We need a small battery robot for parcel sorting halls. It takes one parcel, drives it across a level floor and tips it sideways off a tray into a bag. Our customers are sorting operators who run fleets of these and pay for every repair, so their own mechanics must be able to swap a battery in ten minutes with hand tools. We plan on 2,000 robots a year, and each should cost us about $1,000 to build.

It carries 5 kg, in boxes up to 280 x 220 mm, and people drop parcels in from about 100 mm. It should do 2 m/s and speed up at 1.5 m/s². Lanes are 550 mm apart, and two robots must be able to turn on the spot side by side. It may stand 270 mm high when driving and 500 mm when tipping. The bags hang close beside the robot with rims up to 100 mm above the floor, and a parcel has to clear the robot's own side. Tipping and coming back to level may take 2 s. One person lifts it off the floor, so keep it under 15 kg.

The floor is matting with hollows and humps up to 4 mm. It has 13.56 MHz tags at the crossings and magnetic lanes between them. The charging docks are fixed: two spring contacts, 23 mm apart, 37.5 mm above the floor, and the robot docks by itself. It should work an hour on a charge. The halls are dusty, and now and then a parcel leaks. People stand next to these things, so there must be a stop button that halts it from full speed within 2 m, and moving parts should keep the finger gaps of ISO 13854.

The designer's answer:

## Loads from a 5 kg parcel

I allow 12 kg for the robot, so 17 kg loaded. Speeding up at 1.5 m/s² takes 17 × 1.5 = 25.5 N at the floor. At the tray's hinge, a centred parcel gives 49 N × 0.148 m = 7.3 N m, and the tray itself brings that to about 9 N m. With the parcel against the tray's back while the lift speeds up, I allow 16 N m.

## Getting the lip outside the body

The body is 354 mm wide, so its side is 177 mm from the middle.

| Hinge | Where the lip ends | Result |
|---|---|---|
| In the tray's floor, at its middle | 155 × cos 45° = 110 mm at 45° | Parcel lands on the robot |
| At the lip | Stays at 155 mm | 22 mm short of the side |
| Sunk 38 mm below the tray, 148 mm out | About 187 mm, 128 mm above the floor | Closes to about 10 mm from the shell's side, too near for a finger |
| Sunk 56 mm below the tray, 148 mm out | About 204 mm, 133 mm above the floor | Chosen |

Two swan-neck arms reach from the sunk hinge up through slots in the shell. The tray tips 75°. Its back then peaks at about 450 mm. The 56 mm also hold the level carrier 28 mm over the slots' upstands, where 38 mm would leave 10 mm; a finger needs 25 mm.

## Lifting with a crank

A gearmotor on the hinge line would save the linkage, but its 60 mm gearbox would reach 148 + 30 = 178 mm, and the shell's inner face is at 172 mm. So the motor lies in the middle of the body and works a 60 mm crank, a 137 mm rod and a 90 mm lever on one arm. A cross-pinned shaft and the carrier plate under the tray turn the second arm, which saves a second rod.

- **Torque:** the crank sees at most about 0.73 of the hinge moment, 16 × 0.73 = 12 N m. The motor gives 0.32 × 80 × 0.8 = 20 N m.
- **Rod:** its lever about the hinge is 38 mm at the start, so it pushes with 16 / 0.038 = 420 N.
- **Bearings:** the gearbox's own two carry the crank. The front one takes 420 × 39 / 11.5 = 1.4 kN of its 2.55 kN static rating. A tray blocked as it starts to lift is the weak spot: at rated torque the rod pushes with 20 / 0.021 = 950 N, which puts 3.2 kN on that bearing, and 5.2 kN at the 32 N m peak. Before release the driver's limit for the lift must therefore come down from 32 to about 14 N m, where 12 are needed: 14 / 0.021 = 670 N then puts 2.3 kN on it. An outboard bearing would also unload it, but costs another machined support.
- **Key:** 20 N m on a 14 mm shaft gives 2,860 N over 2 × 20 mm, or 71 MPa.
- **Speed:** 119° of crank at 225°/s takes 0.53 s, plus ramps.

The level tray rests on four rubber buffers on 18 mm spacers, directly over the shell's pillars, which share the blow of a dropped parcel with the arms.

## Keeping grip on a wavy mat

Two driven wheels on the middle line turn the robot on the spot, with a castor in front and one behind.

| Layout | On this floor |
|---|---|
| All wheels fixed to the deck | A 4 mm hollow leaves the drive wheels hanging |
| Sprung drive wheels | Set for 40% of the empty weight (47 N), a loaded start needs friction of 25.5 / 47 = 0.54 |
| Drive units and front castor on one rocker | Share follows the load; chosen |

The rocker's pivot is 68 mm ahead of the axle. With the weight in the middle and the castors trailing, it takes 152/220 of the body's load and passes 76/144 of that to the drive wheels, 36%. Their own units make it about two fifths. A centred parcel then needs friction of 25.5 / 67 = 0.38. Rubber stops allow 3.0° one way and 3.5° the other, which follows a hollow of about 5.6 mm and a hump of 6.5 mm.

Each 75 mm wheel needs 25.5 / 2 × 0.0375 = 0.48 N m plus rolling drag, against 0.9 N m rated. At 600 rpm it runs 2.36 m/s. A 50 N wheel load puts 50 × 36.5 / 9.5 = 190 N on the gearbox's front bearing. A 300 N shock puts 1.15 kN on it, near the static limit of a 15 x 24 x 5 ball bearing, so that is to be tested, and the gearbox needs a larger front bearing if the mat's shocks come that high.

## Pieces at 2,000 a year

| Pieces | Material | Process and what it asks |
|---|---|---|
| Shell, skirt, tray, bezels, wheel guards | ABS | Injection moulding: even walls of 2 to 3 mm, draft |
| Lamp lenses; charge block | PC; PA6-GF30 V0 | Injection moulding |
| Deck, carrier | 5052-H32, 4 mm | Laser, then drilled in a jig |
| Castor arm, tilt frame | S355, 3 mm | Laser and bend |
| Battery cradle | 5052-H32, 1.5 mm | Laser and bend |
| Motor brackets, pivot blocks, castor spacer | 6061-T6 | Sawn from angle or bar; seats machined |
| Hinge supports; crank | 6061-T6; C45 | Milled |
| Hinge arms | 6061-T6, 10 mm | Laser, reamed |
| Wheel hubs; tyres | 6061-T6; TPU | Turned; tread moulded on |
| Hinge shaft; pivot pins | 420; 303 stainless | Turned and ground |
| Rod pins; push rod | 42CrMo4; 11SMnPb30 | Turned |
| Charge pads; status window | Brass; acrylic | Laser |
| Seven circuit boards | FR4 | Placed and soldered |

A thermoformed shell needs cheaper tools, but couldn't carry the pillar sockets, ribs and slot upstands in one piece. A 4 mm steel deck would add about 2.5 kg, nearly all the spare mass.

## Power, sensing and leads

Motors with gearboxes, castors, bearings, rod ends, sensors and the 25.6 V, 6 Ah battery are bought. The tag reader hangs at the turning centre, 24 mm above the floor. The lane sensor rides on the rocker at 20 mm. The charging pads sit behind a diode, so they are never live.

Three identical driver boards run the three motors, so an operator stocks one spare. No lead crosses the tray's hinge. Wheel leads pass up near the rocker's pivot, where they move least. The stop button drops two relays, and a resistor then brakes the motors without any supply.

## Building it and opening it again

The deck takes its nuts and standoffs first, then the rear castor, the finished rocker, the tilt unit, boards and battery. The skirt comes up from below and the shell goes down over the arms. Four screws through the hollow buffers and their spacers hold the shell. Carrier and tray go on last.

To change a battery, the mechanic removes four skirt screws, lowers the skirt on its lead loops, pulls the plugs through the deck's hatch and removes four cradle screws. Shell and tray stay on.

## Check against the brief

What this table says must change is not yet in the model below, and holds up its release.

| Target | Verdict |
|---|---|
| 5 kg, 280 x 220 mm | Met: flat floor about 324 x 270 mm; 12 of 20 N m at the crank, or of 14 N m once the lift's limit is lowered |
| Drop from 100 mm | To be tested |
| 2 m/s | Met: 2.36 m/s |
| 1.5 m/s² | Torque met. Grip missed: a small 5 kg box in the rear corner at the lip needs friction of about 0.77 (estimate) and may spin a wheel. No tread is sure to hold that on a dusty mat, so the drive units must carry ballast, for which the weight limit leaves 3 kg; its room is to be found, and a pull test must show that it is enough |
| Turning on 550 mm lanes | Met: 480 mm circle |
| 270 / 500 mm high | Met: 259 / about 450 mm |
| 100 mm rim, clear of the side | Met at full tip: lip 133 mm up, about 27 mm outside. At 45° it is about 16 mm outside, so parcels that slide early are to be tested |
| Tip and return in 2 s | To be tested; about 1.4 s expected |
| Under 15 kg | 12 kg estimated, to which the ballast for grip adds; to be weighed |
| 4 mm hollows and humps | Met for one at a time: 5.6 and 6.5 mm. Missed with the drive wheels in a hollow and the front castor on a hump, which takes 3.2° of swing, or with the drive wheels on humps and both castors in hollows. The rubber stops would have to allow 8 / 5.6 × 3.0° = 4.3° each way, at which the drive wheels reach 68 × sin 4.3° = 5.1 mm below the level floor. Thinner stops, higher hoods over the tyres and a skirt floor that opens under the gearboxes have to be worked out together: a deeper trough would scrape, as a hump between hollows already takes up its 8 mm of ground clearance |
| Tags, lanes, dock | Met: readers within their 50 and 30 mm ranges; pads 23 mm apart, 37.5 mm up. Docking by itself is to be tested |
| One hour on a charge | To be tested; 154 Wh allows 154 W on average |
| Stop within 2 m | To be tested; about 1.5 m expected, or 1.5 × 20 / 17 = 1.8 m with 3 kg of ballast, if the wheels grip. Braking starts at 3.5 m/s², which needs friction of 17 × 3.5 / 67 = 0.89 with a centred parcel, so they may slip on a dusty mat and lengthen the stop. Brake resistor and ballast must be matched to the mat's measured friction |
| Finger gaps | Missed. Crank and rod keep 25 mm from the ends of their slot, and carrier and lip stay about 28 mm from the shell, but crank and arms pass 1.5 mm from their slots' sides, the arms' necks close to about 10 mm from the shell's rim at full tip, and the tray closes on its buffers. The return stroke is held to 3 N m, 43 N at the crank's tip, which is a setting and no guard. A folding gaiter between tray and shell must keep hands off the slots, off the rim under the arms' necks and off the buffers. The gaiter's room and price have to be worked out |
| Dust and leaks | To be tested. Hoods cover the tyres and 4 mm upstands ring the slots, but the slots themselves are open until the gaiter covers them, and the openings under the gearboxes will let dust into the skirt, as those for castors, wheels and tag reader already do. Brushes or flexible covers for them have to be worked out |
| Battery in ten minutes | To be tested |
| $1,000 | Not costed; quotes for pieces, bought units and assembly must be added up before release. The single rod, the crank on the gearbox's own bearings, brackets that fit both sides and the three like drivers serve it |

There is no holding brake, so the robot depends on a level floor.

design.py (build123d, millimetres) builds the pieces and their assembly, and ends with product, the parts list, where each made piece names the folder of its shop programs. Its other words: bodies: what moves as one, the first standing still; joins: how the copies of a body hold; joints: a tree, each at 0 in the pose drawn; stops: copies that meet at the end of a range; loops: pins that close a linkage; couples: gears, screws, belts and cables; rolls: how it runs on the floor; cables: drawn only; order: each copy with the way it comes from, and how far; show: about six seconds of the product at work; along: threaded on before the wire is fixed; carries: the load of its use; yearly: how many are made in a year; spec: the ratings, loads, sizes and flows of such a product; drives: what moves each axis; tools: tool points with their payload; unit: two parts of one bought reducer or screw. Part 1 of 3:

FILE: design.py
"""Tilt-tray parcel sorting robot for 5 kg. It travels along x (+x is the front) and tips toward +y."""

import functools
import math

from build123d import *


UP, DOWN, FRONT, BACK, LEFT, RIGHT = (0, 0, 1), (0, 0, -1), (1, 0, 0), (-1, 0, 0), (0, 1, 0), (0, -1, 0)
RISING, HANGING = (Align.CENTER, Align.CENTER, Align.MIN), (Align.CENTER, Align.CENTER, Align.MAX)


def four(x, y, about=(0, 0)):
    """The corners of a hole pattern."""
    return [(about[0] + i * x, about[1] + j * y) for i in (-1, 1) for j in (-1, 1)]


def polar(radius, angle, about=(0, 0)):
    return about[0] + radius * math.cos(math.radians(angle)), about[1] + radius * math.sin(math.radians(angle))


# Threads and standard parts
PITCH = {3: 0.5, 4: 0.7, 5: 0.8, 6: 1, 8: 1}  # the M8 is a fine thread
CLEAR = {3: 3.4, 4: 4.5, 5: 5.5, 6: 6.6}
CAP_HEAD = {3: 5.5, 4: 7, 5: 8.5}  # ISO 4762
BUTTON_HEAD = {3: (5.7, 1.65), 4: (7.6, 2.2), 5: (9.5, 2.75), 6: (10.5, 3.3)}  # ISO 7380
NUT = {4: (7, 3.2), 6: (10, 3), 8: (13, 4)}  # ISO 4032; M6 and M8 are thin, ISO 4035
LOCK_NUT = {4: (7, 3.2, 5), 6: (10, 5.2, 7)}  # ISO 10511: flats, hexagon, height
CLINCH = {4: (5.4, 7.9), 5: (6.4, 8.7)}  # shank, body
STANDOFF_D, STANDOFF_L, PILOT_D = 4.2, 12, 2.3
DOWEL_D, DOWEL_L, DOWEL_PRESS = 4, 10, 3.98  # ISO 2338 m6, and the undersize reamer for its tight end
DOWEL_DEEP, DOWEL_DRILL = 6.5, (3.8, 9)  # how far it is pressed in, and the drill and depth of a blind hole for it
DOWEL_SLOT, CLOSE_SLOT = (6, 4.2), (6, 4.02)  # cut by laser, and milled: the second dowel of a pair lies in a slot that points to the first
SPIGOT_D, SPIGOT_PRESS = 10, 10.03  # H7 and s6, for the pins of rocker and push rod
ARM_SEAT_D = 9.99  # the undersize reamer for the rod pin's seat in the aluminium arm
LEAD_IN = 0.5

# Shell
BODY_L, BODY_W, CORNER_R = 410, 354, 76
CORNER_X, CORNER_Y = BODY_L / 2 - CORNER_R, BODY_W / 2 - CORNER_R
WALL, DRAFT = 3, 1
SLOPE = math.tan(math.radians(DRAFT))
HEM = [(0, 177, 51), (52, 177, 46), (104, 177, 38), (150, 174, 41), (183, 155, 53), (200, 128, 63), (205, 85, 69.5), (205, 42, 70), (205, 0, 70)]  # a quarter of the wavy lower edge
HEM_LOW = min(z for _, _, z in HEM)
SHOULDER_Z, RIM_Z, PAN_Z = 129, 149.5, 145
RIM_OUT, RIM_IN, PAN_IN = 15, 24, 30  # from the side wall in to the rim's two edges and to the pan's floor
LABEL_L, LABEL_H, LABEL_Z, LABEL_DEEP = 150, 54, 86.5, 0.6
RESTS, REST_D = four(157, 76), 16
BUFFER_PLATE_T, BUFFER_RECESS = 2, 8  # a buffer's steel base, and the way down to its screw
RISER_L = 18  # the spacer under each tray buffer
SLOT_X, SLOT_Y = (35.5, 64), 105  # the crank's slot in the pan is open; crank and rod ends stay 25 from both its ends (ISO 13854, finger)
ARM_SLOT_Y, ARM_SLOT_W = (27, 153.5), 13
WINDOW_X, WINDOW_L, WINDOW_W, WINDOW_T, WINDOW_LEDGE, WINDOW_PLAY = 118, 150, 22, 2, 3, 0.3
UPSTAND_T, UPSTAND_H = 2.5, 4  # round each slot, so that what is spilt stays in the pan
PAN_PLUG_AT, PAN_PLUG = (91, -72), (10, 13, 1.6)  # hole, head and height of the plug that closes the sprue's place
PAN_BOSS_D, PAN_BOSS_BORE, PAN_BOSS_Z, PAN_BOSS_DRAFT = 17, 12.5, 150, 4  # the plug stands on a hollow boss
RIB_T, RIB_H, RIB_X, RIB_Y = 1.8, 6, (-120, -70, 75), -115  # under the pan

# End panels
PANEL_Z, BEZEL_L, BEZEL_H, BEZEL_T = 98, 114, 42, 2.5
EYE_X, EYE_D, EYE_HEAD, EYE_FACE, EYE_DEEP = 36, 22, 24, 17, 28  # two range sensors in front, power and stop button at the rear, M22 x 1
HEAD_H, BUTTON_TRAVEL = 1.2, 1.5
BAR = [(2.8, -12), (7.2, -12), (7.2, 7.6), (11.5, 7.6), (11.5, 6), (14.5, 6), (14.5, 12), (2.8, 12)]  # one hooked light bar
LENS_L, LENS_H, LENS_T, LENS_PLAY = 39, 31, 2, 0.15
LAMP_BOSSES, LAMP_BOSS_D, LAMP_BOSS_L = [(-14, -6), (14, -6)], 6, 10

# Skirt and charging socket
SKIRT_Z, SKIRT_TOP, SKIRT_WALL, SKIRT_GAP = 12, 76, 2.5, 0.5
WELL_L, WELL_Y, WELL_TOP = 84, 143, 60  # the first two at the axle's height
WELL_DRAFT = 3  # a well narrows upward, so that the mould's halves shut on a slope
ROOT_R = 1.2  # in the inside corners of skirt and charge block
SKIRT_POSTS, POST_D, POST_DRAFT = four(128, 132), 23, 4
CASTOR_HOLE, READER_HOLE = 72, 44  # in the floor
TROUGH_X, TROUGH_Y, TROUGH_DEEP, TROUGH_DRAFT = (-31, 105), 149, 4, 10  # room for the drive units to sink
SERVICE_AT, SERVICE_PLUG = (-133, 89), (50, 56, 2)  # under the deck's hatch
PORT_Z, PORT_L, PORT_H, PORT_R, PORT_DEEP, PORT_DRAFT = 37.5, 54, 30, 5, 10, 15
PORT_SCREWS = four(33, 15)
BLOCK_L, BLOCK_H, BLOCK_T, BLOCK_BOSS_D, BLOCK_BOSS_L = 78, 40, 3, 6.2, 11
PAD_L, PAD_H, PAD_T, PAD_X, PAD_SINK, PAD_STUD_D, PAD_STUD_L = 20, 15, 2, 11.5, 0.8, 4, 15
LEAD_CLIP_Y, LEAD_CLIP_Z = 92, 56  # a clip on the rear wall keeps the pads' leads away from the rear castor
LEAD_CLIP_BASE, LEAD_CLIP_D, LEAD_CLIP_W = (16, 16, 2), 5.2, 8

# Tray
TRAY_L, TRAY_BACK_Y, TRAY_R, TRAY_FLARE, BEAD = 394, -150, 54, 26, 2
TRAY_Z, CREASE_Z, TRAY_END_Z, TRAY_BACK_Z, TRAY_HIGH = 181, 209, 233, 245, 259  # carrier and lip stay 28 from the shell (ISO 13854, finger)
NOTCH_X, STEP_Y = (78, 113), (-55, -92)  # where the back and the end walls rise to the corners
CHEEK_Y, LIP_Y, LIP_CORNER = 103, 155, (135, 143)
FLUTES, FLUTE_PITCH, FLUTE_W, FLUTE_H, FLUTE_Y = 8, 40, 18, 2.5, -105
TRAY_SCREWS = four(120, 80, (0, 20))
CARRIER_L, CARRIER_Y, CARRIER_T = 264, (-74, 128), 4
CARRIER_WINDOWS, CARRIER_WINDOW_L, CARRIER_WINDOW_Y = [(-90, 30), (0, 50), (90, 30)], 140, 25  # x and width of each
CARRIER_SLOT = (8, 4.2)  # for the rear arm's dowel; the front one has a reamed hole

# Wheels
WHEEL_D, WHEEL_W, WHEEL_Y, HUB_D = 75, 26, 158, 61
AXLE_Z = WHEEL_D / 2
DISH_D, DISH_FLOOR_D, DISH_DEEP = 51, 48, 11
HUB_HOLE_D, HUB_HOLES = 12, [polar(16.5, 60 + 120 * k) for k in range(3)]
HUB_GROOVES, HUB_GROOVE_W, HUB_GROOVE_DEEP = (-6, 6), 3, 0.8  # they hold the tread sideways, and a knurl on the rim drives it
WHEEL_WASHER_D = 25  # the disc in the dish's middle, which laps the three holes
END_WASHER_T = 3  # it spans the bore and draws the hub onto the shaft's shoulder
TYRE_EDGE, TYRE_CROWN = 2.5, 0.4
KEY_ANGLE = 17

# Servo gearmotors as sold
MOTOR_FLANGE, MOTOR_CAP, MOTOR_RPM = 40, 16, 3000
WHEEL_UNIT = dict(ratio=5, size=42, round=False, gear=40, motor=68, pilot=30, circle=46, screw=4, shaft=10, collar=15, shoulder=13, tip=27.5, key=(3, 10, 1.8, 1.4), bearing=(24, 5))
TILT_UNIT = dict(ratio=80, size=60, round=True, gear=70, motor=85, pilot=40, circle=52, screw=5, shaft=14, collar=17, shoulder=5, tip=35, key=(5, 25, 3, 2.3), bearing=(30, 7))  # key: DIN 6885 width, length, depth in shaft and hub

# Deck and what hangs under it
DECK_L, DECK_W, DECK_R, DECK_Z, DECK_T = 390, 334, 66, 68, 4
DECK_TOP = DECK_Z + DECK_T
NOTCH_L, NOTCH_Y = 60, 142
GUARD_L, GUARD_Y, GUARD_H, GUARD_T, GUARD_DRAFT = 66, (141, 172), 11, 2, 2  # a hood over each notch keeps the tyre's dust from the boards
GUARD_R, GUARD_ROOT_R, GUARD_SHUT_OFF = 5, 1, 4  # the last is the lean of its open side, where the mould's halves shut
GUARD_SCREWS, GUARD_FOOT = [(-40, 160), (40, 160)], (92, 12, 2.5)
GROMMETS, GROMMET_D = [(100, -69), (100, 69), (60, 20)], 20  # right wheel, left wheel, floor reader and guide sensor
HATCH_AT, HATCH = (-125, 89), (38, 46, 5)  # the fuse and the plugs of battery and charging pads are pulled from below
REAR_X, FRONT_X = -140, 156  # the castors' swivels
CASTOR_H, CASTOR_D, CASTOR_W, CASTOR_TRAIL, CASTOR_PLATE, CASTOR_HOLE_PITCH = 48, 38, 16, 12, 42, 30
CASTOR_HOLES = four(CASTOR_HOLE_PITCH / 2, CASTOR_HOLE_PITCH / 2)
SPACER, SPACER_DOWELS = 45, [(0, -12), (0, 12)]  # the block over the rear castor
SHEET_T, BEND_R = 3, 3  # castor arm and tilt frame
BATTERY, BATTERY_X, BATTERY_LEADS, FOAM_T = (76, 266, 44), -66, [(52, 24), (52, 17)], 4
CRADLE_T, CRADLE_PLAY, CRADLE_LIP, CRADLE_FOOT, CRADLE_END_W = 1.5, 0.5, 14, 19, 69
CRADLE_SCREWS = four(14, 145, (-4, 0))
READER, READER_H, READER_FLANGE, READER_SCREWS, READER_OUTLET = 40, 44, 5, four(16, 16), (21, 0, -12)

# The castor arm joins both drive units to the front castor, and the body stands on its pivot and on the rear castor.
# So the floor's shape doesn't change the wheels' shares: the drive wheels carry two fifths of the weight, and follow a hollow or hump of 5.
# The pivot lies so far forward that, with 5 kg against the tray's front wall, the rear castor stays down up to about 4 m/s2; the stop button brakes at 3.5.
# Rocker
BRACKET_Y, BRACKET, BRACKET_H, BRACKET_T = 132, (120, 50), 42, 8  # an unequal angle
PIVOT_X, WEB_X = 68, 98  # the pivot is level with the axle; the arm's web lies on the brackets' short legs
BRACKET_SCREWS, BRACKET_DOWELS = (106, 118), (97, 127)  # y, level with the axle
WEB_Y, WEB_Z = BRACKET_Y + BRACKET_T, 22
SWING_PLAN = [(WEB_Y, 114, 4), (56, 124, 40), (24, FRONT_X + 24, 5)]  # half of the arm's flange, as (y, x, radius)
PIVOT_BUSH = dict(bore=8, outside=10, length=9.5, flange=15, wall=1)
PIVOT_PIN, PIVOT_PLAY = dict(spigot=7.5, collar=(15, 2), journal=(7.97, 11)), 0.2  # f7 in its bush, and the end play at each side
PIVOT_BLOCK, PIVOT_SCREWS = (35, 16, 42), [(-12, 0), (12, 0)]
PIVOT_Y = BRACKET_Y - PIVOT_PIN["collar"][1] - PIVOT_PLAY - PIVOT_BUSH["wall"] - PIVOT_BLOCK[1] / 2
ARM_BUFFER_H, BRACKET_PAD, BRACKET_PAD_AT = 12, (12, 10.1, 4), (-16, 134)  # rubber ends the swing both ways; a pad's foot, tip and height
GUIDE, GUIDE_Z, GUIDE_SCREWS, GUIDE_GLAND = (18, 160, 23), 20, (-70, 70), (7, 5)  # the sensor bar on the web
GUIDE_HOLE, GUIDE_HOLE_Z = 15, 36  # the sensor's lead passes the web with its XH4 plug on

# Tilt mechanism, as (y, z)
HINGE, CRANK_AT, ARM_PIN, CRANK_R, TIP = (148, 125), (-15, 109), (60, 146), 60, 75
CRANK_HOME = 171  # the crank's angle with the tray level, at which the rod passes 2 over its hub
CRANK_PIN = polar(CRANK_R, CRANK_HOME, CRANK_AT)
ROD_L = math.dist(CRANK_PIN, ARM_PIN)
ROD_END_L, ROD_END_IN, ROD_END_W, ROD_AF = 36, 12, 9, 10
ROD_PIN = dict(spigot=9.5, collar=(14, 3), journal=(5.98, ROD_END_W - 0.3), screw=(3, 6.5, 8.5))  # the end screw clamps the ball on the collar: size, tapped, drilled
FRAME_X, FRAME_Y, FRAME_SHORT_Y, FRAME_TOP = 32, (-82, 102), 22, 137
FRAME_FOOT_Z, FRAME_NOSE_Z, FRAME_SCREWS = DECK_TOP + SHEET_T + BEND_R, (87, 116), four(13, 80, (0, 8))
LINK_X, LINK_T = 37, 10  # inner face and thickness of crank and arms
ROD_X = LINK_X + LINK_T + ROD_PIN["collar"][1] + ROD_END_W / 2
CRANK_HUB_R, CRANK_TIP_R, STOP_R, STOP_D, STOP_L, HOME_R, HOME_L = 16, 10, 45, 14, 12, 44, 30
# The gearbox is screwed straight to the frame's web, and its two bearings alone carry the crank. The rod pushes near the middle of the shaft,
# with 235 N for a centred parcel and 420 N at most: 1.4 kN on the front bearing, a 6903 of 2.55 kN static.
GEARBOX_X = FRAME_X - SHEET_T
CRANK_L, CRANK_BOSS_D = 31, 26  # the hub covers the whole key
CRANK_FOOT = GEARBOX_X + TILT_UNIT["shoulder"] - LINK_X  # where the hub meets the shaft's collar, from the arm's inner face
HINGE_D, HINGE_L, HINGE_SHOULDER_D, HINGE_END_D, CROSS_PIN_D = 12, 98, 15, 11.98, 4  # g6 in bearings and arms; ISO 8752 spring pins
BEARING_D, BEARING_W, BEARING_BALL, BEARING_SEAT_D = 22, 7, (18, 10), 21.98  # GE12C, which follows the webs' lean, in an N7 seat
BEARING_DEEP = BEARING_W + LEAD_IN
BEARING_X = FRAME_X - SHEET_T - BEARING_DEEP + BEARING_W / 2
HINGE_SHOULDERS = (-14, BEARING_X - BEARING_BALL[1] / 2 - 0.2)  # the front bearing locates the shaft; the rear one floats, and takes up the channel's width
SUPPORT_R, SUPPORT_DROP, SUPPORT_T, SUPPORT_LIP_D = 16, 31, 12, 19
SUPPORT_SCREWS, SUPPORT_DOWELS = [(-10, -25), (10, -25)], [(-10, -17), (10, -17)]
ARM_HUB_R, ARM_TOP = 12, TRAY_Z - CARRIER_T - HINGE[1]
ARM_EYE, ARM_SCREWS, ARM_DOWEL = (ARM_PIN[0] - HINGE[0], ARM_PIN[1] - HINGE[1]), (-108, -42), -66
ARM = [(0, -8), (-42, -8, 20), (-92, 10, 20), (-118, 17, 4), (-118, ARM_TOP, 2), (-24, ARM_TOP, 2), (-24, 30, 3), (-34, 17, 6), (-34, 8, 6), (0, 8)]  # swan neck, from the hinge
ARM_TAP, ARM_DRILL, ROD_TAP, ROD_DRILL = 11, 14, 16, 20
ARM_X = LINK_X + LINK_T / 2
CARRIER_SCREWS = [(side * ARM_X, HINGE[0] + u) for side in (-1, 1) for u in ARM_SCREWS]
CARRIER_DOWELS = [(side * ARM_X, HINGE[0] + ARM_DOWEL) for side in (-1, 1)]

# Boards: size, mounting holes, the connectors on the back, and each connector's kind, place and turn
BOARD_T, BOARD_R, BOARD_HOLE, BOARD_Z = 1.6, 2, 3.2, DECK_Z + STANDOFF_L
# CAN has plugs of its own series, PH, so that no lead of it fits a sensor's 12 V socket.
PLUGS = {"XT60": (15.8, 8.2, 24), "XT30": (10.2, 5.2, 20), "VH2": (7.9, 8.5, 16.5), "VH3": (11.8, 8.5, 16.5), "XH4": (12.4, 5.8, 9.8), "XH6": (17.4, 5.8, 9.8), "XH12": (32.4, 5.8, 9.8), "PH4": (9.9, 4.5, 8)}  # mated
PINS = {"XT60": (2, 7.2, 4.5), "XT30": (2, 5, 1.8), **{f"VH{n}": (n, 3.96, 1.7) for n in (2, 3)}, **{f"XH{n}": (n, 2.5, 1) for n in (4, 6, 12)}, "PH4": (4, 2, 0.75)}  # count, pitch, hole
POWER = dict(size=(84, 96), holes=four(37, 43), at=[(-98, 76, 0)], back=("J1", "J2"), plugs={
    "J1": ("XT60", -34, 26, 90), "J2": ("XT30", -34, 4, 90), "J3": ("VH2", 35, 30, 90), "J4": ("VH2", 35, 16, 90), "J5": ("VH2", 35, 2, 90), "J6": ("XH12", -6, 42, 0), "J7": ("XH6", -18, -42, 0),
    "J8": ("VH3", 35, -18, 90)})
MAIN = dict(size=(76, 96), holes=four(33, 43), at=[(111, 0, 0)], back=(), plugs={
    "J1": ("XH12", -32, 20, 90), "J2": ("XH4", -32, -7, 90), "J3": ("XH4", -32, -25, 90), "J4": ("PH4", -18, 42, 0), "J5": ("PH4", 18, -42, 0), "J6": ("PH4", -17, -42, 0), "J7": ("XH6", 32, -16, 90), "J8": ("XH4", 0.5, -42, 0)})
DRIVER = dict(size=(84, 60), holes=four(38, 26), at=[(104, -120, 180), (104, 120, 0), (-98, -92, 180)], back=(), plugs={
    "J1": ("VH2", -18, 23, 0), "J2": ("VH3", 15, 23, 0), "J3": ("XH6", 16, -25, 0), "J4": ("PH4", -18, -25, 0)})
LAMP = dict(size=(46, 40), holes=LAMP_BOSSES, back=("J1", "J2", "J3"), plugs={"J1": ("XH6", 0, 15.5, 0), "J2": ("XH4", -13, -15.5, 0), "J3": ("XH4", 13, -15.5, 0)})
RADIO_AT, RADIO, RADIO_SOCKET = (19.5, 28), (18, 19.2, 3.2), (5.5, 6.5)  # on the main board
BUZZER_AT, BUZZER_HOLE = (20, -27), 14  # under the main board: it sounds down through deck and castor arm, and out of the castor's opening
RESISTOR_AT, RESISTOR, RESISTOR_SCREWS = (-166, 106), (14, 28, 14), [(-9.9, -9.15), (9.9, 9.15)]  # the brake resistor, cooled by the deck
AERIAL_AT, TERMINAL_L, TERMINAL_D, TERMINAL_T = (172, 110), 18.3, 4.9, 0.8
LANE_X, LANE_LEFT, LANE_RIGHT = -47.5, 135, -98  # the harness runs across behind the tilt frame, and forward round both its ends
CLIPS, CLIP_D, CLIP_T, CLIP_REACH = [(LANE_X, 18, 180), (LANE_X, -52, 0), (-40, LANE_LEFT, 270), (24, LANE_RIGHT, 270)], 10.4, 1.2, 13  # the turn points to the screw


def crank_turn(tip):
    """How far the crank has turned from home when the tray is tipped so far."""
    pin = polar(math.hypot(*ARM_EYE), math.degrees(math.atan2(ARM_EYE[1], ARM_EYE[0])) - tip, HINGE)
    reach = math.dist(pin, CRANK_AT)
    return CRANK_HOME - math.degrees(math.atan2(pin[1] - CRANK_AT[1], pin[0] - CRANK_AT[0]) + math.acos((CRANK_R**2 + reach**2 - ROD_L**2) / (2 * CRANK_R * reach)))


# The crank's flanks meet their stops one degree of tray past the full tip, and one degree of crank past home, long before dead centre.
STOP_LEAD = math.degrees(math.asin((CRANK_HUB_R + STOP_D / 2) / STOP_R) - math.asin((CRANK_HUB_R - CRANK_TIP_R) / CRANK_R))
STOPS = [polar(STOP_R, angle, CRANK_AT) for angle in (CRANK_HOME - crank_turn(TIP + 1) - STOP_LEAD, CRANK_HOME + 1 + STOP_LEAD)]
HOME_AT = polar(HOME_R, CRANK_HOME, CRANK_AT)


def bolt_circle(unit, about=(0, 0)):
    return [polar(unit["circle"] / 2, 45 + 90 * k, about) for k in range(4)]


def on_deck(board, points):
    """Points of each copy of a board, on the deck."""
    return [polar(math.hypot(u, v), turn + math.degrees(math.atan2(v, u)), (x, y)) for x, y, turn in board["at"] for u, v in points]


FRAME_HOLES = {TILT_UNIT["pilot"] + 0.3: [CRANK_AT], CLEAR[5]: bolt_circle(TILT_UNIT, CRANK_AT), CLEAR[6]: STOPS, 8.4: [HOME_AT]}
DECK_STANDOFFS = [p for board in (POWER, MAIN, DRIVER) for p in on_deck(board, board["holes"])]
DECK_PIVOTS = [(PIVOT_X, side * PIVOT_Y) for side in (-1, 1)]
DECK_PIVOT_SCREWS = [(x + u, y + v) for x, y in DECK_PIVOTS for u, v in PIVOT_SCREWS]
DECK_SPACER_DOWELS = [(REAR_X + x, y) for x, y in SPACER_DOWELS]
DECK_DOWELS, DECK_SLOTS = DECK_PIVOTS + DECK_SPACER_DOWELS[:1], DECK_SPACER_DOWELS[1:]
DECK_GUARD_SCREWS = [(x, side * y) for side in (-1, 1) for x, y in GUARD_SCREWS]
DECK_RESISTOR_SCREWS = [(RESISTOR_AT[0] + x, RESISTOR_AT[1] + y) for x, y in RESISTOR_SCREWS]
DECK_CASTOR_SCREWS = [(REAR_X + x, y) for x, y in CASTOR_HOLES]
DECK_CRADLE_SCREWS = [(BATTERY_X + x, y) for x, y in CRADLE_SCREWS]
DECK_CLIP_SCREWS = [polar(CLIP_REACH, turn, (x, y)) for x, y, turn in CLIPS]
DECK_NUTS = SKIRT_POSTS + DECK_CASTOR_SCREWS + DECK_CRADLE_SCREWS + [AERIAL_AT, (FRONT_X, 0)]
SOUND_HOLES = on_deck(MAIN, [BUZZER_AT])
DECK_CUT = {GROMMET_D: GROMMETS, BUZZER_HOLE: SOUND_HOLES, CLEAR[4]: RESTS}
DECK_DRILLED = {STANDOFF_D: DECK_STANDOFFS, CLINCH[4][0]: DECK_NUTS, CLINCH[5][0]: FRAME_SCREWS + DECK_PIVOT_SCREWS}
DECK_TAPPED = {3: READER_SCREWS + DECK_RESISTOR_SCREWS, 4: DECK_CLIP_SCREWS + DECK_GUARD_SCREWS}


# ---------------------------------------------------------------- features that many pieces share

def place(at, up=UP, across=None):
    """A place whose z points along up."""
    return Plane(at, across or (LEFT if abs(up[0]) > 0.9 else FRONT), up).location


def outline(corners, plane=Plane.XY, inset=0):
    """A closed outline through corners (u, v) or (u, v, radius)."""
    with BuildSketch(plane) as sketch:
        with BuildLine():
            Polyline([c[:2] for c in corners], close=True)
        make_face()
        for u, v, radius in [c for c in corners if len(c) > 2]:
            fillet(sketch.vertices().sort_by_distance((u, v, 0))[0], radius)
        if inset:
            offset(amount=-inset, kind=Kind.INTERSECTION)
    return sketch.sketch


def both_sides(corners):
    """An outline's right half and its mirror image."""
    return corners + [(-c[0], *c[1:]) for c in reversed(corners)]


def turned(*corners):
    """A body of revolution about z, from corners (r, z)."""
    with BuildPart() as body:
        revolve(outline(corners, Plane.XZ), Axis.Z)
    return body.part


def sleeve(outside, bore, length):
    return turned((bore / 2, 0), (outside / 2, 0), (outside / 2, length), (bore / 2, length))


def drill_point(d):
    return d / 2 / math.tan(math.radians(59))


def tapped(size, thread, drilled):
    """A blind tapped hole, down from z = 0, with the drill's point."""
    core = (size - PITCH[size]) / 2
    return turned((0, 0), (size / 2, 0), (size / 2, -thread), (core, -thread), (core, -drilled), (0, -drilled - drill_point(2 * core)))


def dowel_hole():
    """A blind reamed hole, down from z = 0, with the drill's point."""
    d, depth = DOWEL_DRILL
    return turned((0, 0), (DOWEL_PRESS / 2, 0), (DOWEL_PRESS / 2, LEAD_IN - depth), (d / 2, LEAD_IN - depth), (d / 2, -depth), (0, -depth - drill_point(d)))


def stub_pin(pin):
    """A pin that is pressed in up to its collar. The origin is in the face that seats, and the journal points up."""
    foot, (collar, thick), (journal, length) = -pin["spigot"], pin["collar"], pin["journal"]
    spigot, top = SPIGOT_PRESS / 2, thick + length
    with BuildPart() as stub:
        add(turned((0, foot), (spigot - LEAD_IN, foot), (spigot, foot + LEAD_IN), (spigot, 0), (collar / 2, 0), (collar / 2, thick), (journal / 2, thick), (journal / 2, top - LEAD_IN), (journal / 2 - LEAD_IN, top), (0, top)))
        if "screw" in pin:
            with Locations((0, 0, top)):
                add(tapped(*pin["screw"]), mode=Mode.SUBTRACT)
    return stub.part


def holes(points, d, plane=Plane.XY):
    with BuildSketch(plane) as sketch:
        with Locations(points):
            Circle(d / 2)
    return sketch.sketch


def dowel_slots(points, size, plane=Plane.XY, turn=0):
    with BuildSketch(plane) as sketch:
        with Locations(points):
            SlotOverall(*size, rotation=turn)
    return sketch.sketch


def run_round(corners, half_x, half_y, inset=0):
    """A body with rounded corners: the section (r, z) runs round the rectangle of the corners' centres."""
    section = split(outline(both_sides(corners), Plane.XZ, inset), Plane.YZ, mode=Mode.PRIVATE).face()
    ends = section.vertices().group_by(Axis.X)[0].sort_by(Axis.Z)
    with BuildPart() as body:
        revolve(section.moved(Pos(half_x, half_y)), Axis((half_x, half_y, 0), UP), 90)
        extrude(section.moved(Pos(half_x, 0)), half_y, dir=LEFT)
        extrude(section.moved(Pos(0, half_y) * Rot(0, 0, 90)), half_x, dir=FRONT)
        with Locations((0, 0, ends[0].Z)):
            Box(half_x, half_y, ends[-1].Z - ends[0].Z, align=Align.MIN)
        mirror(about=Plane.YZ)
        mirror(about=Plane.XZ)
    return body.part


# ---------------------------------------------------------------- shell

def shell_r(z):
    """The shell's corner radius at this height."""
    return CORNER_R - (z - HEM_LOW) * SLOPE


def skirt_r(z):
    return shell_r(SKIRT_TOP) - WALL - SKIRT_GAP - (SKIRT_TOP - z) * SLOPE


PANEL = Plane((CORNER_X + shell_r(PANEL_Z), 0, PANEL_Z), LEFT, (1, 0, SLOPE))  # the front one; the rear one is turned half round
PORT = Plane((-CORNER_X - skirt_r(PORT_Z) + SKIRT_WALL, 0, PORT_Z), RIGHT, (-1, 0, -SLOPE))  # on the skirt's inner face


@functools.cache
def shell_form(inset=0):
    """The shell's outer body, or the room inside it, which is open below."""
    foot = HEM_LOW - 10 - 2 * inset
    return run_round([(shell_r(foot), foot), (shell_r(SHOULDER_Z), SHOULDER_Z, 10), (CORNER_R - RIM_OUT, RIM_Z, 6), (CORNER_R - RIM_IN, RIM_Z, 5), (CORNER_R - PAN_IN, PAN_Z, 5)], CORNER_X, CORNER_Y, inset)


@functools.cache
def below_hem():
    """All that lies under the wavy lower edge."""
    rails = [Edge.make_spline([(x * f, y * f, z) for x, y, z in HEM], [(f, 0, 0), (0, -f, 0)], parameters=[45 * k for k in range(len(HEM))], scale=False) for f in (0.6, 1.6)]
    with BuildPart() as below:
        add(Solid.extrude(Face.make_surface_from_curves(*rails), (0, 0, -120)))
        mirror(about=Plane.YZ)
        mirror(about=Plane.XZ)
    return below.part


@functools.cache
def shell_side_cuts():
    """The label recesses in the sides and the panel openings in the ends."""
    with BuildPart() as cuts:
        with BuildSketch(Plane((0, CORNER_Y + shell_r(LABEL_Z), LABEL_Z), FRONT, (0, 1, SLOPE)).offset(-LABEL_DEEP)):
            RectangleRounded(LABEL_L, LABEL_H, 6)
        extrude(amount=2, taper=-20)
        with BuildSketch(Plane.YZ.offset(PANEL.origin.X - WALL - 0.5)):
            with Locations((0, PANEL_Z)):
                RectangleRounded(LENS_L + 1, LENS_H + 1, 3.5)
                with GridLocations(2 * EYE_X, 0, 2, 1):
                    Circle(EYE_D / 2 + 0.25)
        extrude(amount=WALL + 2)
        add(cuts.part.rotate(Axis.Z, 180))
    return cuts.part


def pan_boss_hollow():
    with BuildPart() as hollow:
        extrude(holes([PAN_PLUG_AT], PAN_BOSS_BORE, Plane.XY.offset(PAN_Z - WALL)), PAN_BOSS_Z - PAN_Z, taper=PAN_BOSS_DRAFT)
    return hollow.part


def make_shell(drilled=True):
    under, (x0, x1), (y0, y1), x2 = PAN_Z - WALL, SLOT_X, ARM_SLOT_Y, SLOT_X[0] + ARM_SLOT_W
    slots = [(x0, -SLOT_Y, 3), (x1, -SLOT_Y, 3), (x1, SLOT_Y, 3), (x2, SLOT_Y, 3), (x2, y1, 3), (x0, y1, 3)], [(-x2, y0, 3), (-x0, y0, 3), (-x0, y1, 3), (-x2, y1, 3)]
    with BuildPart() as shell:
        add(shell_form())
        for slot in slots:
            extrude(outline(slot, Plane.XY.offset(PAN_Z - 1), -UPSTAND_T), UPSTAND_H + 1, dir=UP, taper=DRAFT)
        extrude(holes([PAN_PLUG_AT], PAN_BOSS_D, Plane.XY.offset(PAN_Z)), PAN_BOSS_Z - PAN_Z, taper=PAN_BOSS_DRAFT)
        fillet(shell.edges(Select.LAST).group_by(Axis.Z)[-1], 1.2)
        add([shell_form(WALL), pan_boss_hollow()], mode=Mode.SUBTRACT)
        add(below_hem(), mode=Mode.SUBTRACT)
        add(shell_side_cuts(), mode=Mode.SUBTRACT)
        # Ribs under the pan, and sockets that centre the pillars
        with BuildSketch(Plane.XY.offset(under)):
            with Locations([(x, 0) for x in RIB_X]):
                Rectangle(RIB_T, 280)
            with Locations((0, RIB_Y)):
                Rectangle(330, RIB_T)
        extrude(amount=-RIB_H, taper=DRAFT)
        with Locations([(x, y, under) for x, y in RESTS]):
            add(turned((4.2, 0), (6.3, 0), (6.2, -4), (4.8, -4), (4.3, -3.4)))
        # The window's seat
        with BuildSketch(Plane.XY.offset(under)):
            with Locations((WINDOW_X, 0)):
                RectangleRounded(WINDOW_W + 4, WINDOW_L + 4, 4)
        extrude(amount=-1.5, taper=10)
        with BuildSketch(Plane.XY.offset(PAN_Z - WINDOW_T)):
            with Locations((WINDOW_X, 0)):
                RectangleRounded(WINDOW_W + 2 * WINDOW_PLAY, WINDOW_L + 2 * WINDOW_PLAY, 2 + WINDOW_PLAY)
        extrude(amount=WINDOW_T, mode=Mode.SUBTRACT)
        # Openings for the light, the shell's screws, the crank and the arms
        with BuildSketch(Plane.XY.offset(under - 2)):
            with Locations((WINDOW_X, 0)):
                RectangleRounded(WINDOW_W - 2 * WINDOW_LEDGE, WINDOW_L - 2 * WINDOW_LEDGE, 2)
            with Locations(RESTS):
                Circle(CLEAR[4] / 2)
        extrude(amount=WALL + 2, mode=Mode.SUBTRACT)
        for slot in slots:
            extrude(outline(slot, Plane.XY.offset(under - 1)), RIM_Z - under + 2, dir=UP, taper=-DRAFT, mode=Mode.SUBTRACT)
        if drilled:
            extrude(holes([PAN_PLUG_AT], PAN_PLUG[0], Plane.XY.offset(PAN_BOSS_Z)), -WALL, mode=Mode.SUBTRACT)
    return shell.part


def make_status_window():
    with BuildPart() as window:
        with BuildSketch():
            RectangleRounded(WINDOW_W, WINDOW_L, 2)
        extrude(amount=WINDOW_T)
    return window.part


def light_bars(inset=0):
    return [outline([(side * u, v, 0.6) for u, v in BAR], inset=inset) for side in (-1, 1)]


def bezel_plate():
    with BuildPart() as plate:
        with BuildSketch():
            SlotOverall(BEZEL_L, BEZEL_H)
        extrude(amount=BEZEL_T, taper=2)
        fillet(plate.edges().group_by(Axis.Z)[-1], 1.5)
    return plate.part


def make_bezel():
    with BuildPart() as bezel:
        add(bezel_plate())
        extrude(holes([(-EYE_X, 0), (EYE_X, 0)], EYE_D + 0.3), BEZEL_T, mode=Mode.SUBTRACT)
        for bar in light_bars():
            extrude(bar, BEZEL_T, dir=UP, mode=Mode.SUBTRACT)
        with Locations(LAMP_BOSSES):
            r = LAMP_BOSS_D / 2
            add(turned((0, 0), (r, 0), (r - 0.15, -LAMP_BOSS_L), (PILOT_D / 2 + 0.3, -LAMP_BOSS_L), (PILOT_D / 2 + 0.05, 0.4 - LAMP_BOSS_L), (PILOT_D / 2 - 0.05, -0.5), (0, -0.5)))
    return bezel.part


def lens_bores():
    r = LAMP_BOSS_D / 2 + LENS_PLAY
    bore = turned((0, 0), (r + 0.12, 0), (r, -LAMP_BOSS_L), (0, -LAMP_BOSS_L))
    return [bore.moved(Pos(p)) for p in LAMP_BOSSES]


def make_lamp_lens():
    with BuildPart() as lens:
        with BuildSketch():
            RectangleRounded(LENS_L, LENS_H, 3)
        extrude(amount=-LENS_T, taper=2)
        for bar in light_bars(LENS_PLAY):
            extrude(bar, BEZEL_T, dir=UP)
        with Locations(LAMP_BOSSES):  # sleeves, on which the lamp board bears
            r = LAMP_BOSS_D / 2 + LENS_PLAY + 1.6
            add(turned((0, -LENS_T), (r, -LENS_T), (r - 0.15, -LAMP_BOSS_L), (0, -LAMP_BOSS_L)))
        add(lens_bores(), mode=Mode.SUBTRACT)
    return lens.part


# ---------------------------------------------------------------- skirt and charging socket

@functools.cache
def skirt_form(inset=0):
    top = SKIRT_TOP + 2 * inset
    with BuildPart() as form:
        add(run_round([(skirt_r(SKIRT_Z), SKIRT_Z, 4), (skirt_r(top), top)], CORNER_X, CORNER_Y, inset))
        with BuildSketch(Plane.XY.offset(SKIRT_Z + inset)):
            with Locations((sum(TROUGH_X) / 2, 0)):
                RectangleRounded(TROUGH_X[1] - TROUGH_X[0] - 2 * inset, 2 * (TROUGH_Y - inset), 6 - inset)
        extrude(amount=-TROUGH_DEEP, taper=TROUGH_DRAFT)
    return form.part


def skirt_posts(inset=0):
    """The four posts with their flared feet, or the hollows in them, which are open below."""
    floor, top = SKIRT_Z + SKIRT_WALL - inset, DECK_Z - (WALL if inset else 0)
    foot, head = (POST_D / 2 - inset - (z - SKIRT_Z) * math.tan(math.radians(POST_DRAFT)) for z in (floor, top))
    flare = POST_D / 2 + 2 * ROOT_R
    post = turned((0, floor - 1), (flare, floor - 1), (flare, floor), (foot, floor, ROOT_R + inset), (head, top, ROOT_R), (0, top))
    return [post.moved(Pos(p)) for p in SKIRT_POSTS]


def skirt_wells(cheek=0, top=SKIRT_TOP):
    """Both wheel wells, or the wells with their cheeks."""
    foot, far = SKIRT_Z - TROUGH_DEEP - 1, BODY_W / 2
    leans = [(z, (z - AXLE_Z) * math.tan(math.radians(WELL_DRAFT))) for z in (foot, top)]
    with BuildPart() as wells:
        extrude(outline(both_sides([(WELL_L / 2 + cheek - lean, z) for z, lean in leans]), Plane.XZ), far, dir=LEFT)
        extrude(outline([*[(WELL_Y + lean, z) for z, lean in leans], (far, top), (far, foot)], Plane.YZ), WELL_L, both=True, mode=Mode.INTERSECT)
        mirror(about=Plane.XZ)
    return wells.part


@functools.cache
def skirt_room():
    """The room inside the skirt. Cheeks line the wheel wells, and run into floor and wall with a radius."""
    with BuildPart() as room:
        add(skirt_form(SKIRT_WALL))
        add(skirt_wells(SKIRT_WALL, WELL_TOP), mode=Mode.SUBTRACT)
        cheeks = [face for face in room.faces().filter_by(GeomType.PLANE) if abs(face.normal_at().X) > 0.9 and abs(face.center().Y) > WELL_Y]
        fillet([edge for face in cheeks for edge in face.edges().sort_by(Axis.Z)[:-1] if abs(edge.center().Y) > WELL_Y or edge.center().Z < SKIRT_Z + WALL], ROOT_R)
    return room.part


def skirt_port_cuts():
    with BuildPart() as cuts:
        with BuildSketch(Plane.YZ.offset(PORT.origin.X + 0.5)):
            with Locations((0, PORT_Z)):
                RectangleRounded(PORT_L, PORT_H, PORT_R)
                with Locations(PORT_SCREWS):
                    Circle(CLEAR[3] / 2)
        extrude(amount=-SKIRT_WALL - 2)
    return cuts.part


def make_skirt():
    with BuildPart() as skirt:
        add(skirt_form())
        add(skirt_room(), mode=Mode.SUBTRACT)
        add(skirt_wells(), mode=Mode.SUBTRACT)
        # Hollow posts, which the deck is screwed to
        add(skirt_posts())
        add(skirt_posts(SKIRT_WALL), mode=Mode.SUBTRACT)
        extrude(holes(SKIRT_POSTS, CLEAR[4], Plane.XY.offset(DECK_Z)), -WALL, mode=Mode.SUBTRACT)
        for points, d in (([(REAR_X, 0), (FRONT_X, 0)], CASTOR_HOLE), ([(0, 0)], READER_HOLE), ([SERVICE_AT], SERVICE_PLUG[0])):
            extrude(holes(points, d, Plane.XY.offset(SKIRT_Z - TROUGH_DEEP)), TROUGH_DEEP + SKIRT_WALL, mode=Mode.SUBTRACT)
        add(skirt_port_cuts(), mode=Mode.SUBTRACT)
    return skirt.part


def charge_pocket():
    with BuildPart() as pocket:
        with BuildSketch():
            RectangleRounded(PORT_L, PORT_H, PORT_R)
        extrude(amount=-PORT_DEEP, taper=PORT_DRAFT)
        fillet(pocket.edges().group_by(Axis.Z)[0], ROOT_R)
        with BuildSketch(Plane.XY.offset(-PORT_DEEP)):
            with GridLocations(2 * PAD_X, 0, 2, 1):
                RectangleRounded(PAD_L + 0.4, PAD_H + 0.4, 2.2)
        extrude(amount=-PAD_SINK)
    return pocket.part


def block_pilots():
    pilot = turned((0, 0), (PILOT_D / 2 + 0.15, 0), (PILOT_D / 2 + 0.05, -BLOCK_BOSS_L), (0, -BLOCK_BOSS_L))
    return [pilot.moved(Pos(p)) for p in PORT_SCREWS]


def make_charge_block():
    with BuildPart() as block:
        with BuildSketch():
            RectangleRounded(BLOCK_L, BLOCK_H, 4)
        extrude(amount=-BLOCK_T, taper=2)
        with BuildSketch():
            RectangleRounded(PORT_L + 2 * SKIRT_WALL, PORT_H + 2 * SKIRT_WALL, PORT_R + SKIRT_WALL)
        extrude(amount=-PORT_DEEP - BLOCK_T, taper=PORT_DRAFT)
        fillet(block.edges().group_by(Axis.Z)[0], ROOT_R + SKIRT_WALL)
        extrude(holes(PORT_SCREWS, BLOCK_BOSS_D), -BLOCK_BOSS_L, taper=DRAFT)
        back = block.faces().filter_by(Plane.XY).sort_by(Axis.Z)[-2]
        fillet([edge for root in back.inner_wires() for edge in root.edges()], ROOT_R)
        add(charge_pocket(), mode=Mode.SUBTRACT)
        add(block_pilots(), mode=Mode.SUBTRACT)
        extrude(holes([(-PAD_X, 0), (PAD_X, 0)], CLEAR[4]), -PORT_DEEP - BLOCK_T, mode=Mode.SUBTRACT)
    return block.part


def make_charge_pad():
    with BuildPart() as pad:
        with BuildSketch():
            RectangleRounded(PAD_L, PAD_H, 2)
            Circle(PAD_STUD_D / 2, mode=Mode.SUBTRACT)  # for a pressed M4 stud
        extrude(amount=PAD_T)
    return pad.part


# ---------------------------------------------------------------- tray

@functools.cache
def tray_form(inset=0, grow=0):
    """A tub that runs on far past the lip; the rim's profile cuts the scoop from it."""
    r, half = TRAY_R - BEAD + grow, 200
    tub = run_round([(r - 2 - TRAY_FLARE, TRAY_Z, 12), (r - 2, CREASE_Z, 12), (r + 0.8, TRAY_HIGH + 20)], TRAY_L / 2 - TRAY_R, half, inset)
    return tub.moved(Pos(0, TRAY_BACK_Y + TRAY_R + half))


@functools.cache
def under_rim(inset=0):
    """All that lies under the tray's rim: high corners, a lower back, low end walls that fall to the lip."""
    far, low, lip = 260, TRAY_Z - 60, TRAY_Z + WALL + FLUTE_H + 0.5
    ends = [(-far, low), (-far, TRAY_HIGH), (STEP_Y[1], TRAY_HIGH, 15), (STEP_Y[0], TRAY_END_Z, 15), (CHEEK_Y, TRAY_END_Z, 12), (CHEEK_Y + 3, CREASE_Z + 3, 8), (LIP_CORNER[1] - 1, lip, 8), (far, lip), (far, low)]
    with BuildPart() as under:
        extrude(outline(ends, Plane.YZ, inset), far, both=True)
        back = both_sides([(NOTCH_X[0], TRAY_BACK_Z, 15), (2 * NOTCH_X[1] - NOTCH_X[0], 2 * TRAY_HIGH - TRAY_BACK_Z)])
        extrude(outline(back, Plane.XZ.offset(120), -inset), far, dir=RIGHT, mode=Mode.SUBTRACT)
    return under.part


def flutes(z, width):
    """The floor's corrugations, on which a parcel slides."""
    with BuildPart() as ridges:
        with BuildSketch(Plane.XY.offset(z)):
            with Locations((0, FLUTE_Y + 200)), GridLocations(FLUTE_PITCH, 0, FLUTES, 1):
                SlotOverall(400, width, rotation=90)
        extrude(amount=FLUTE_H, taper=55)
    return ridges.part


@functools.cache
def tray_room():
    return tray_form(WALL) - flutes(TRAY_Z + WALL, FLUTE_W)


def make_tray():
    with BuildPart() as bead:
        add(tray_form(0, BEAD))
        add(under_rim(), mode=Mode.INTERSECT)
        add(under_rim(WALL), mode=Mode.SUBTRACT)
    with BuildPart() as tray:
        add(tray_form())
        add(under_rim(), mode=Mode.INTERSECT)
        add(bead.part)
        add(tray_room(), mode=Mode.SUBTRACT)
        add(flutes(TRAY_Z, FLUTE_W - 3), mode=Mode.SUBTRACT)
        lip = both_sides([(LIP_CORNER[0] + 15, LIP_Y, 60), (LIP_CORNER[0] + 85, LIP_Y - 2.2 * (LIP_Y - LIP_CORNER[1])), (LIP_CORNER[0] + 85, 400)])
        extrude(outline(lip, Plane.XY.offset(TRAY_Z - 1)), 30, dir=UP, taper=2, mode=Mode.SUBTRACT)
        extrude(holes(TRAY_SCREWS, CLEAR[4], Plane.XY.offset(TRAY_Z)), WALL, mode=Mode.SUBTRACT)
        extrude(holes(CARRIER_SCREWS, BUTTON_HEAD[5][0] + 1, Plane.XY.offset(TRAY_Z)), WALL, mode=Mode.SUBTRACT)
    return tray.part


def make_carrier():
    with BuildPart() as carrier:
        with BuildSketch():
            with Locations((0, sum(CARRIER_Y) / 2)):
                RectangleRounded(CARRIER_L, CARRIER_Y[1] - CARRIER_Y[0], 12)
            for x, width in CARRIER_WINDOWS:
                with Locations((x, CARRIER_WINDOW_Y)):
                    RectangleRounded(width, CARRIER_WINDOW_L, 12, mode=Mode.SUBTRACT)
            with Locations(CARRIER_DOWELS[0]):
                SlotOverall(*CARRIER_SLOT, mode=Mode.SUBTRACT)
        extrude(amount=CARRIER_T)
        extrude(holes(CARRIER_DOWELS[1:], DOWEL_D), CARRIER_T, mode=Mode.SUBTRACT)
        extrude(holes(CARRIER_SCREWS, CLEAR[5]), CARRIER_T, mode=Mode.SUBTRACT)
        extrude(holes(TRAY_SCREWS, CLINCH[4][0]), CARRIER_T, mode=Mode.SUBTRACT)
    return carrier.part


# ---------------------------------------------------------------- deck, wheels, castors, battery

def make_deck():
    with BuildPart() as deck:
        with BuildSketch():
            RectangleRounded(DECK_L, DECK_W, DECK_R)
            with GridLocations(0, 2 * (NOTCH_Y + 20), 1, 2):
                RectangleRounded(NOTCH_L, 40, 4, mode=Mode.SUBTRACT)
            with Locations(HATCH_AT):
                RectangleRounded(*HATCH, mode=Mode.SUBTRACT)
        extrude(amount=DECK_T)
        for d, points in [*DECK_CUT.items(), *DECK_DRILLED.items(), *DECK_TAPPED.items(), (DOWEL_D, DECK_DOWELS)]:
            extrude(holes(points, d), DECK_T, mode=Mode.SUBTRACT)
        extrude(dowel_slots(DECK_SLOTS, DOWEL_SLOT, turn=90), DECK_T, mode=Mode.SUBTRACT)
    return deck.part


def guard_hood(inset=0):
    """The hood's outer body, or the room under it, which is open toward the shell."""
    half, y0, y1, top = GUARD_L / 2 - inset, GUARD_Y[0] + inset, GUARD_Y[1] + inset, GUARD_H - inset
    lean, mouth = (top * math.tan(math.radians(angle)) for angle in (GUARD_DRAFT, GUARD_SHUT_OFF))
    with BuildPart() as hood:
        extrude(outline([(y0, 0), (y1, 0), (y1 - mouth, top), (y0 + lean, top)], Plane.YZ), half, both=True)
        extrude(outline(both_sides([(half, 0), (half - lean, top)]), Plane.XZ), y1, both=True, mode=Mode.INTERSECT)
        fillet(hood.edges().filter_by(lambda edge: edge.center().Z > 1 and edge.center().Y < y1 - 1), GUARD_R - inset)
    return hood.part


def make_wheel_guard():
    """The origin is on the deck, over the robot's middle."""
    length, width, thick = GUARD_FOOT
    with BuildPart() as guard:
        add(guard_hood())
        with BuildSketch():
            with Locations((0, GUARD_SCREWS[0][1])):
                SlotOverall(length, width)
        extrude(amount=thick, taper=GUARD_DRAFT)
        fillet([foot.edges().sort_by_distance((0, GUARD_SCREWS[0][1], thick))[0] for foot in guard.faces().filter_by(Plane.XY).group_by(Axis.Z)[1]], GUARD_ROOT_R)
        add(guard_hood(GUARD_T), mode=Mode.SUBTRACT)
        extrude(holes(GUARD_SCREWS, CLEAR[4]), thick, mode=Mode.SUBTRACT)
    return guard.part


def make_motor_bracket():
    """The origin is on the axle, in the gearbox's face. The wheel is at -y and the castor arm at -x; the two sides take the same piece."""
    (long, short), t = BRACKET, BRACKET_T
    web = Plane.YZ.offset(-WEB_X)
    with BuildPart() as bracket:
        extrude(outline([(u - WEB_X, v - t) for u, v in ((0, 0), (long, 0), (long, t), (t, t), (t, short), (0, short))]), BRACKET_H / 2, both=True)
        with Locations(place((0, 0, 0), LEFT)):
            for x, d in ((0, WHEEL_UNIT["pilot"]), (-PIVOT_X, SPIGOT_D)):
                with Locations((x, 0)):
                    CounterSinkHole(d / 2, d / 2 + LEAD_IN, t, 90)
            with Locations(bolt_circle(WHEEL_UNIT)):
                Hole(CLEAR[4] / 2, t)
        for places, d in ((BRACKET_SCREWS, 5), (BRACKET_DOWELS, DOWEL_PRESS)):
            extrude(holes([(BRACKET_Y - y, 0) for y in places], d, web), t, mode=Mode.SUBTRACT)
    return bracket.part


def keyway(unit, length):
    """A hub's keyway to DIN 6885."""
    width, _, _, deep = unit["key"]
    return Box(unit["shaft"] / 2 + deep, width, length, align=(Align.MIN, Align.CENTER, Align.CENTER), mode=Mode.PRIVATE)


def hub_rim():
    """The hub's outer edge from the inner face to the outer one, as (r, z)."""
    r, half, w = HUB_D / 2, WHEEL_W / 2, HUB_GROOVE_W / 2
    return [(r, -half), *[c for z in HUB_GROOVES for c in ((r, z - w), (r - HUB_GROOVE_DEEP, z - w), (r - HUB_GROOVE_DEEP, z + w), (r, z + w))], (r, half)]

def make_wheel_hub():
    half, bore = WHEEL_W / 2, WHEEL_UNIT["shaft"] / 2
    with BuildPart() as hub:
        add(turned((bore + LEAD_IN, -half), *hub_rim(), (DISH_D / 2 + LEAD_IN, half), (DISH_D / 2, half - LEAD_IN), (DISH_FLOOR_D / 2, half - DISH_DEEP), (bore, half - DISH_DEEP), (bore, LEAD_IN - half)))
        extrude(holes(HUB_HOLES, HUB_HOLE_D), half, both=True, mode=Mode.SUBTRACT)
        add(keyway(WHEEL_UNIT, WHEEL_W), mode=Mode.SUBTRACT)
    return hub.part


def make_tyre():
    r, half = WHEEL_D / 2, WHEEL_W / 2
    with BuildPart() as tyre:
        with BuildSketch(Plane.XZ) as section:
            with BuildLine():
                Polyline((r - TYRE_CROWN, -half), *hub_rim(), (r - TYRE_CROWN, half))
                ThreePointArc((r - TYRE_CROWN, -half), (r, 0), (r - TYRE_CROWN, half))
            make_face()
            fillet(section.vertices().group_by(Axis.X)[-1], TYRE_EDGE)
        revolve(axis=Axis.Z)
    return tyre.part


def on_web(places):
    """Holes on both halves of the castor arm's web, as (y, z)."""
    return [(side * y, AXLE_Z) for side in (-1, 1) for y in places]


WEB_HOLES = {CLEAR[5]: on_web(BRACKET_SCREWS), DOWEL_D: on_web(BRACKET_DOWELS[1:]), GUIDE_HOLE: [(0, GUIDE_HOLE_Z)]}
WEB_SLOTS = on_web(BRACKET_DOWELS[:1])
WEB_TAPPED = [(y, AXLE_Z) for y in GUIDE_SCREWS]
SWING_HOLES = {CLEAR[4]: [(FRONT_X + x, y) for x, y in CASTOR_HOLES], BUZZER_HOLE: SOUND_HOLES}


def castor_arm_plan(back):
    """The arm from above, from x = back forward."""
    return outline([(x, y, *radius) for y, x, *radius in both_sides([(WEB_Y, back), *SWING_PLAN])])


def make_castor_arm():
    """An angle: the web joins the two motor brackets, and the flange reaches forward to the castor. The origin is under the robot's middle, on the floor."""
    t, r, nose = SHEET_T, BEND_R, SWING_PLAN[-1][1]
    with BuildPart() as arm:
        side = [(WEB_X, WEB_Z), (WEB_X + t, WEB_Z), (WEB_X + t, CASTOR_H, r), (nose, CASTOR_H), (nose, CASTOR_H + t), (WEB_X, CASTOR_H + t, r + t)]
        extrude(outline(side, Plane.XZ), WEB_Y, both=True)
        extrude(castor_arm_plan(WEB_X), DECK_Z, dir=UP, mode=Mode.INTERSECT)
        for d, points in SWING_HOLES.items():
            extrude(holes(points, d, Plane.XY.offset(CASTOR_H)), t, mode=Mode.SUBTRACT)
        for d, points in [*WEB_HOLES.items(), (4, WEB_TAPPED)]:
            extrude(holes(points, d, Plane.YZ.offset(WEB_X)), t, mode=Mode.SUBTRACT)
        extrude(dowel_slots(WEB_SLOTS, CLOSE_SLOT, Plane.YZ.offset(WEB_X)), t, mode=Mode.SUBTRACT)
    return arm.part


def make_pivot_block():
    """The origin is on the dowel, in the face that meets the deck. The bush goes in from +y."""
    _, width, height = PIVOT_BLOCK
    bore = PIVOT_BUSH["outside"] / 2
    with BuildPart() as block:
        Box(*PIVOT_BLOCK, align=HANGING)
        with Locations(place((0, width / 2, AXLE_Z - DECK_Z), LEFT)):
            CounterSinkHole(bore, bore + PIVOT_BUSH["wall"], counter_sink_angle=90)
        extrude(holes(PIVOT_SCREWS, CLEAR[5]), -height, mode=Mode.SUBTRACT)
        add(dowel_hole(), mode=Mode.SUBTRACT)
    return block.part


def make_pivot_pin():
    return stub_pin(PIVOT_PIN)


def make_castor_spacer():
    """The origin is on the castor's plate."""
    with BuildPart() as spacer:
        Box(SPACER, SPACER, DECK_Z - CASTOR_H, align=RISING)
        for points, d in ((CASTOR_HOLES, CLEAR[4]), (SPACER_DOWELS, DOWEL_PRESS)):
            extrude(holes(points, d), DECK_Z - CASTOR_H, mode=Mode.SUBTRACT)
    return spacer.part


CRADLE_X, CRADLE_Y = BATTERY[0] / 2 + CRADLE_PLAY, BATTERY[1] / 2 + CRADLE_PLAY  # inside
CRADLE_H, CRADLE_LIP_L = BATTERY[2] + FOAM_T + CRADLE_T, 2 * CRADLE_Y - 12


def make_battery_cradle():
    """The origin is under its floor. The end walls rise to two feet, and the lips hold the pack fore and aft."""
    t, x, y, h = CRADLE_T, CRADLE_X, CRADLE_Y, CRADLE_H
    with BuildPart() as cradle:
        extrude(outline(both_sides([(y + t, 0, 2 * t), (y + t, h - t, t), (y + t + CRADLE_FOOT, h - t), (y + t + CRADLE_FOOT, h), (y, h, 2 * t), (y, t, t)]), Plane.YZ), CRADLE_END_W / 2, both=True)
        extrude(outline(both_sides([(x + t, 0, 2 * t), (x + t, CRADLE_LIP), (x, CRADLE_LIP), (x, t, t)]), Plane.XZ), CRADLE_LIP_L / 2, both=True)
        extrude(holes(CRADLE_SCREWS, CLEAR[4], Plane.XY.offset(h)), -t, mode=Mode.SUBTRACT)
    return cradle.part


# ---------------------------------------------------------------- tilt mechanism

def frame_web(long):
    """A web of the tilt frame above its bend, as (y, z). The long one carries the gearbox; both carry a hinge support."""
    foot, (low, high), nose = FRAME_FOOT_Z, FRAME_NOSE_Z, HINGE[0] + SUPPORT_R
    start = [(FRAME_Y[0], foot), (FRAME_Y[0], foot + 12, 6), (HOME_AT[0] - 10, HOME_AT[1] + 12, 8), (CRANK_AT[0] - 26, FRAME_TOP, 8), (STOPS[0][0] + 16, FRAME_TOP, 8)] if long else [(FRAME_SHORT_Y, foot), (FRAME_SHORT_Y, foot + 12, 6)]
    return start + [(FRAME_Y[1] - 16, high, 20), (nose, high, 3), (nose, low, 3), (FRAME_Y[1], low, 6), (FRAME_Y[1], foot)]


def frame_floor():
    flat, (y0, y1) = FRAME_X - SHEET_T - BEND_R, FRAME_Y
    return [(SHEET_T - flat, y0, 5), (flat, y0), (flat, y1), (-flat, y1), (-flat, FRAME_SHORT_Y), (SHEET_T - flat, FRAME_SHORT_Y)]


def at_hinge(points):
    return [(HINGE[0] + u, HINGE[1] + v) for u, v in points]


FRAME_SLOTS, FRAME_DOWELS = at_hinge(SUPPORT_DOWELS[:1]), at_hinge(SUPPORT_DOWELS[1:])


def make_tilt_frame():
    """A channel. The origin is under the robot's middle, on the floor."""
    t, r, x, (y0, y1) = SHEET_T, BEND_R, FRAME_X, FRAME_Y
    foot, flat = FRAME_FOOT_Z, x - t - r
    with BuildPart() as frame:
        extrude(outline(frame_floor(), Plane.XY.offset(DECK_TOP)), t, dir=UP)
        for side, start in ((1, y0), (-1, FRAME_SHORT_Y)):
            with BuildSketch(Plane.XZ.offset(-start)):
                with Locations((side * flat, foot)):
                    Circle(r + t)
                    Circle(r, mode=Mode.SUBTRACT)
                    Rectangle(r + t, r + t, align=(Align.MIN if side > 0 else Align.MAX, Align.MAX), mode=Mode.INTERSECT)
            extrude(amount=start - y1)
            extrude(outline(frame_web(side > 0), Plane.YZ.offset(side * x)), t, dir=(-side, 0, 0))
        extrude(holes(FRAME_SCREWS, CLEAR[5], Plane.XY.offset(DECK_TOP)), t, mode=Mode.SUBTRACT)
        for d, points in FRAME_HOLES.items():
            extrude(holes(points, d, Plane.YZ), x, mode=Mode.SUBTRACT)
        for points, d in ((at_hinge(SUPPORT_SCREWS), CLEAR[5]), (FRAME_DOWELS, DOWEL_D)):
            extrude(holes(points, d, Plane.YZ), x, both=True, mode=Mode.SUBTRACT)
        extrude(dowel_slots(FRAME_SLOTS, DOWEL_SLOT, Plane.YZ), x, both=True, mode=Mode.SUBTRACT)
    return frame.part


def make_hinge_support():
    """The origin is on the hinge's axis, in the face that meets the frame."""
    with BuildPart() as support:
        with BuildSketch() as face:
            Circle(SUPPORT_R)
            Rectangle(2 * SUPPORT_R, SUPPORT_DROP, align=(Align.CENTER, Align.MAX))
            fillet(face.vertices().group_by(Axis.Y)[0], 2)
        extrude(amount=-SUPPORT_T)
        CounterSinkHole(BEARING_SEAT_D / 2, BEARING_SEAT_D / 2 + LEAD_IN, BEARING_DEEP, 90)
        for points, d in (([(0, 0)], SUPPORT_LIP_D), (SUPPORT_SCREWS, 5), (SUPPORT_DOWELS, DOWEL_PRESS)):
            extrude(holes(points, d), -SUPPORT_T, mode=Mode.SUBTRACT)
    return support.part


def make_hinge_shaft():
    """The two cross holes lie in one plane, and so set the arms level with each other."""
    r, collar, half, (rear, front) = HINGE_END_D / 2, HINGE_SHOULDER_D / 2, HINGE_L / 2, HINGE_SHOULDERS
    with BuildPart() as shaft:
        add(turned((0, -half), (r - LEAD_IN, -half), (r, LEAD_IN - half), (r, rear), (collar, rear), (collar, front), (r, front), (r, half - LEAD_IN), (r - LEAD_IN, half), (0, half)))
        extrude(holes([(0, -ARM_X), (0, ARM_X)], CROSS_PIN_D, Plane.XZ), HINGE_D, both=True, mode=Mode.SUBTRACT)
    return shaft.part
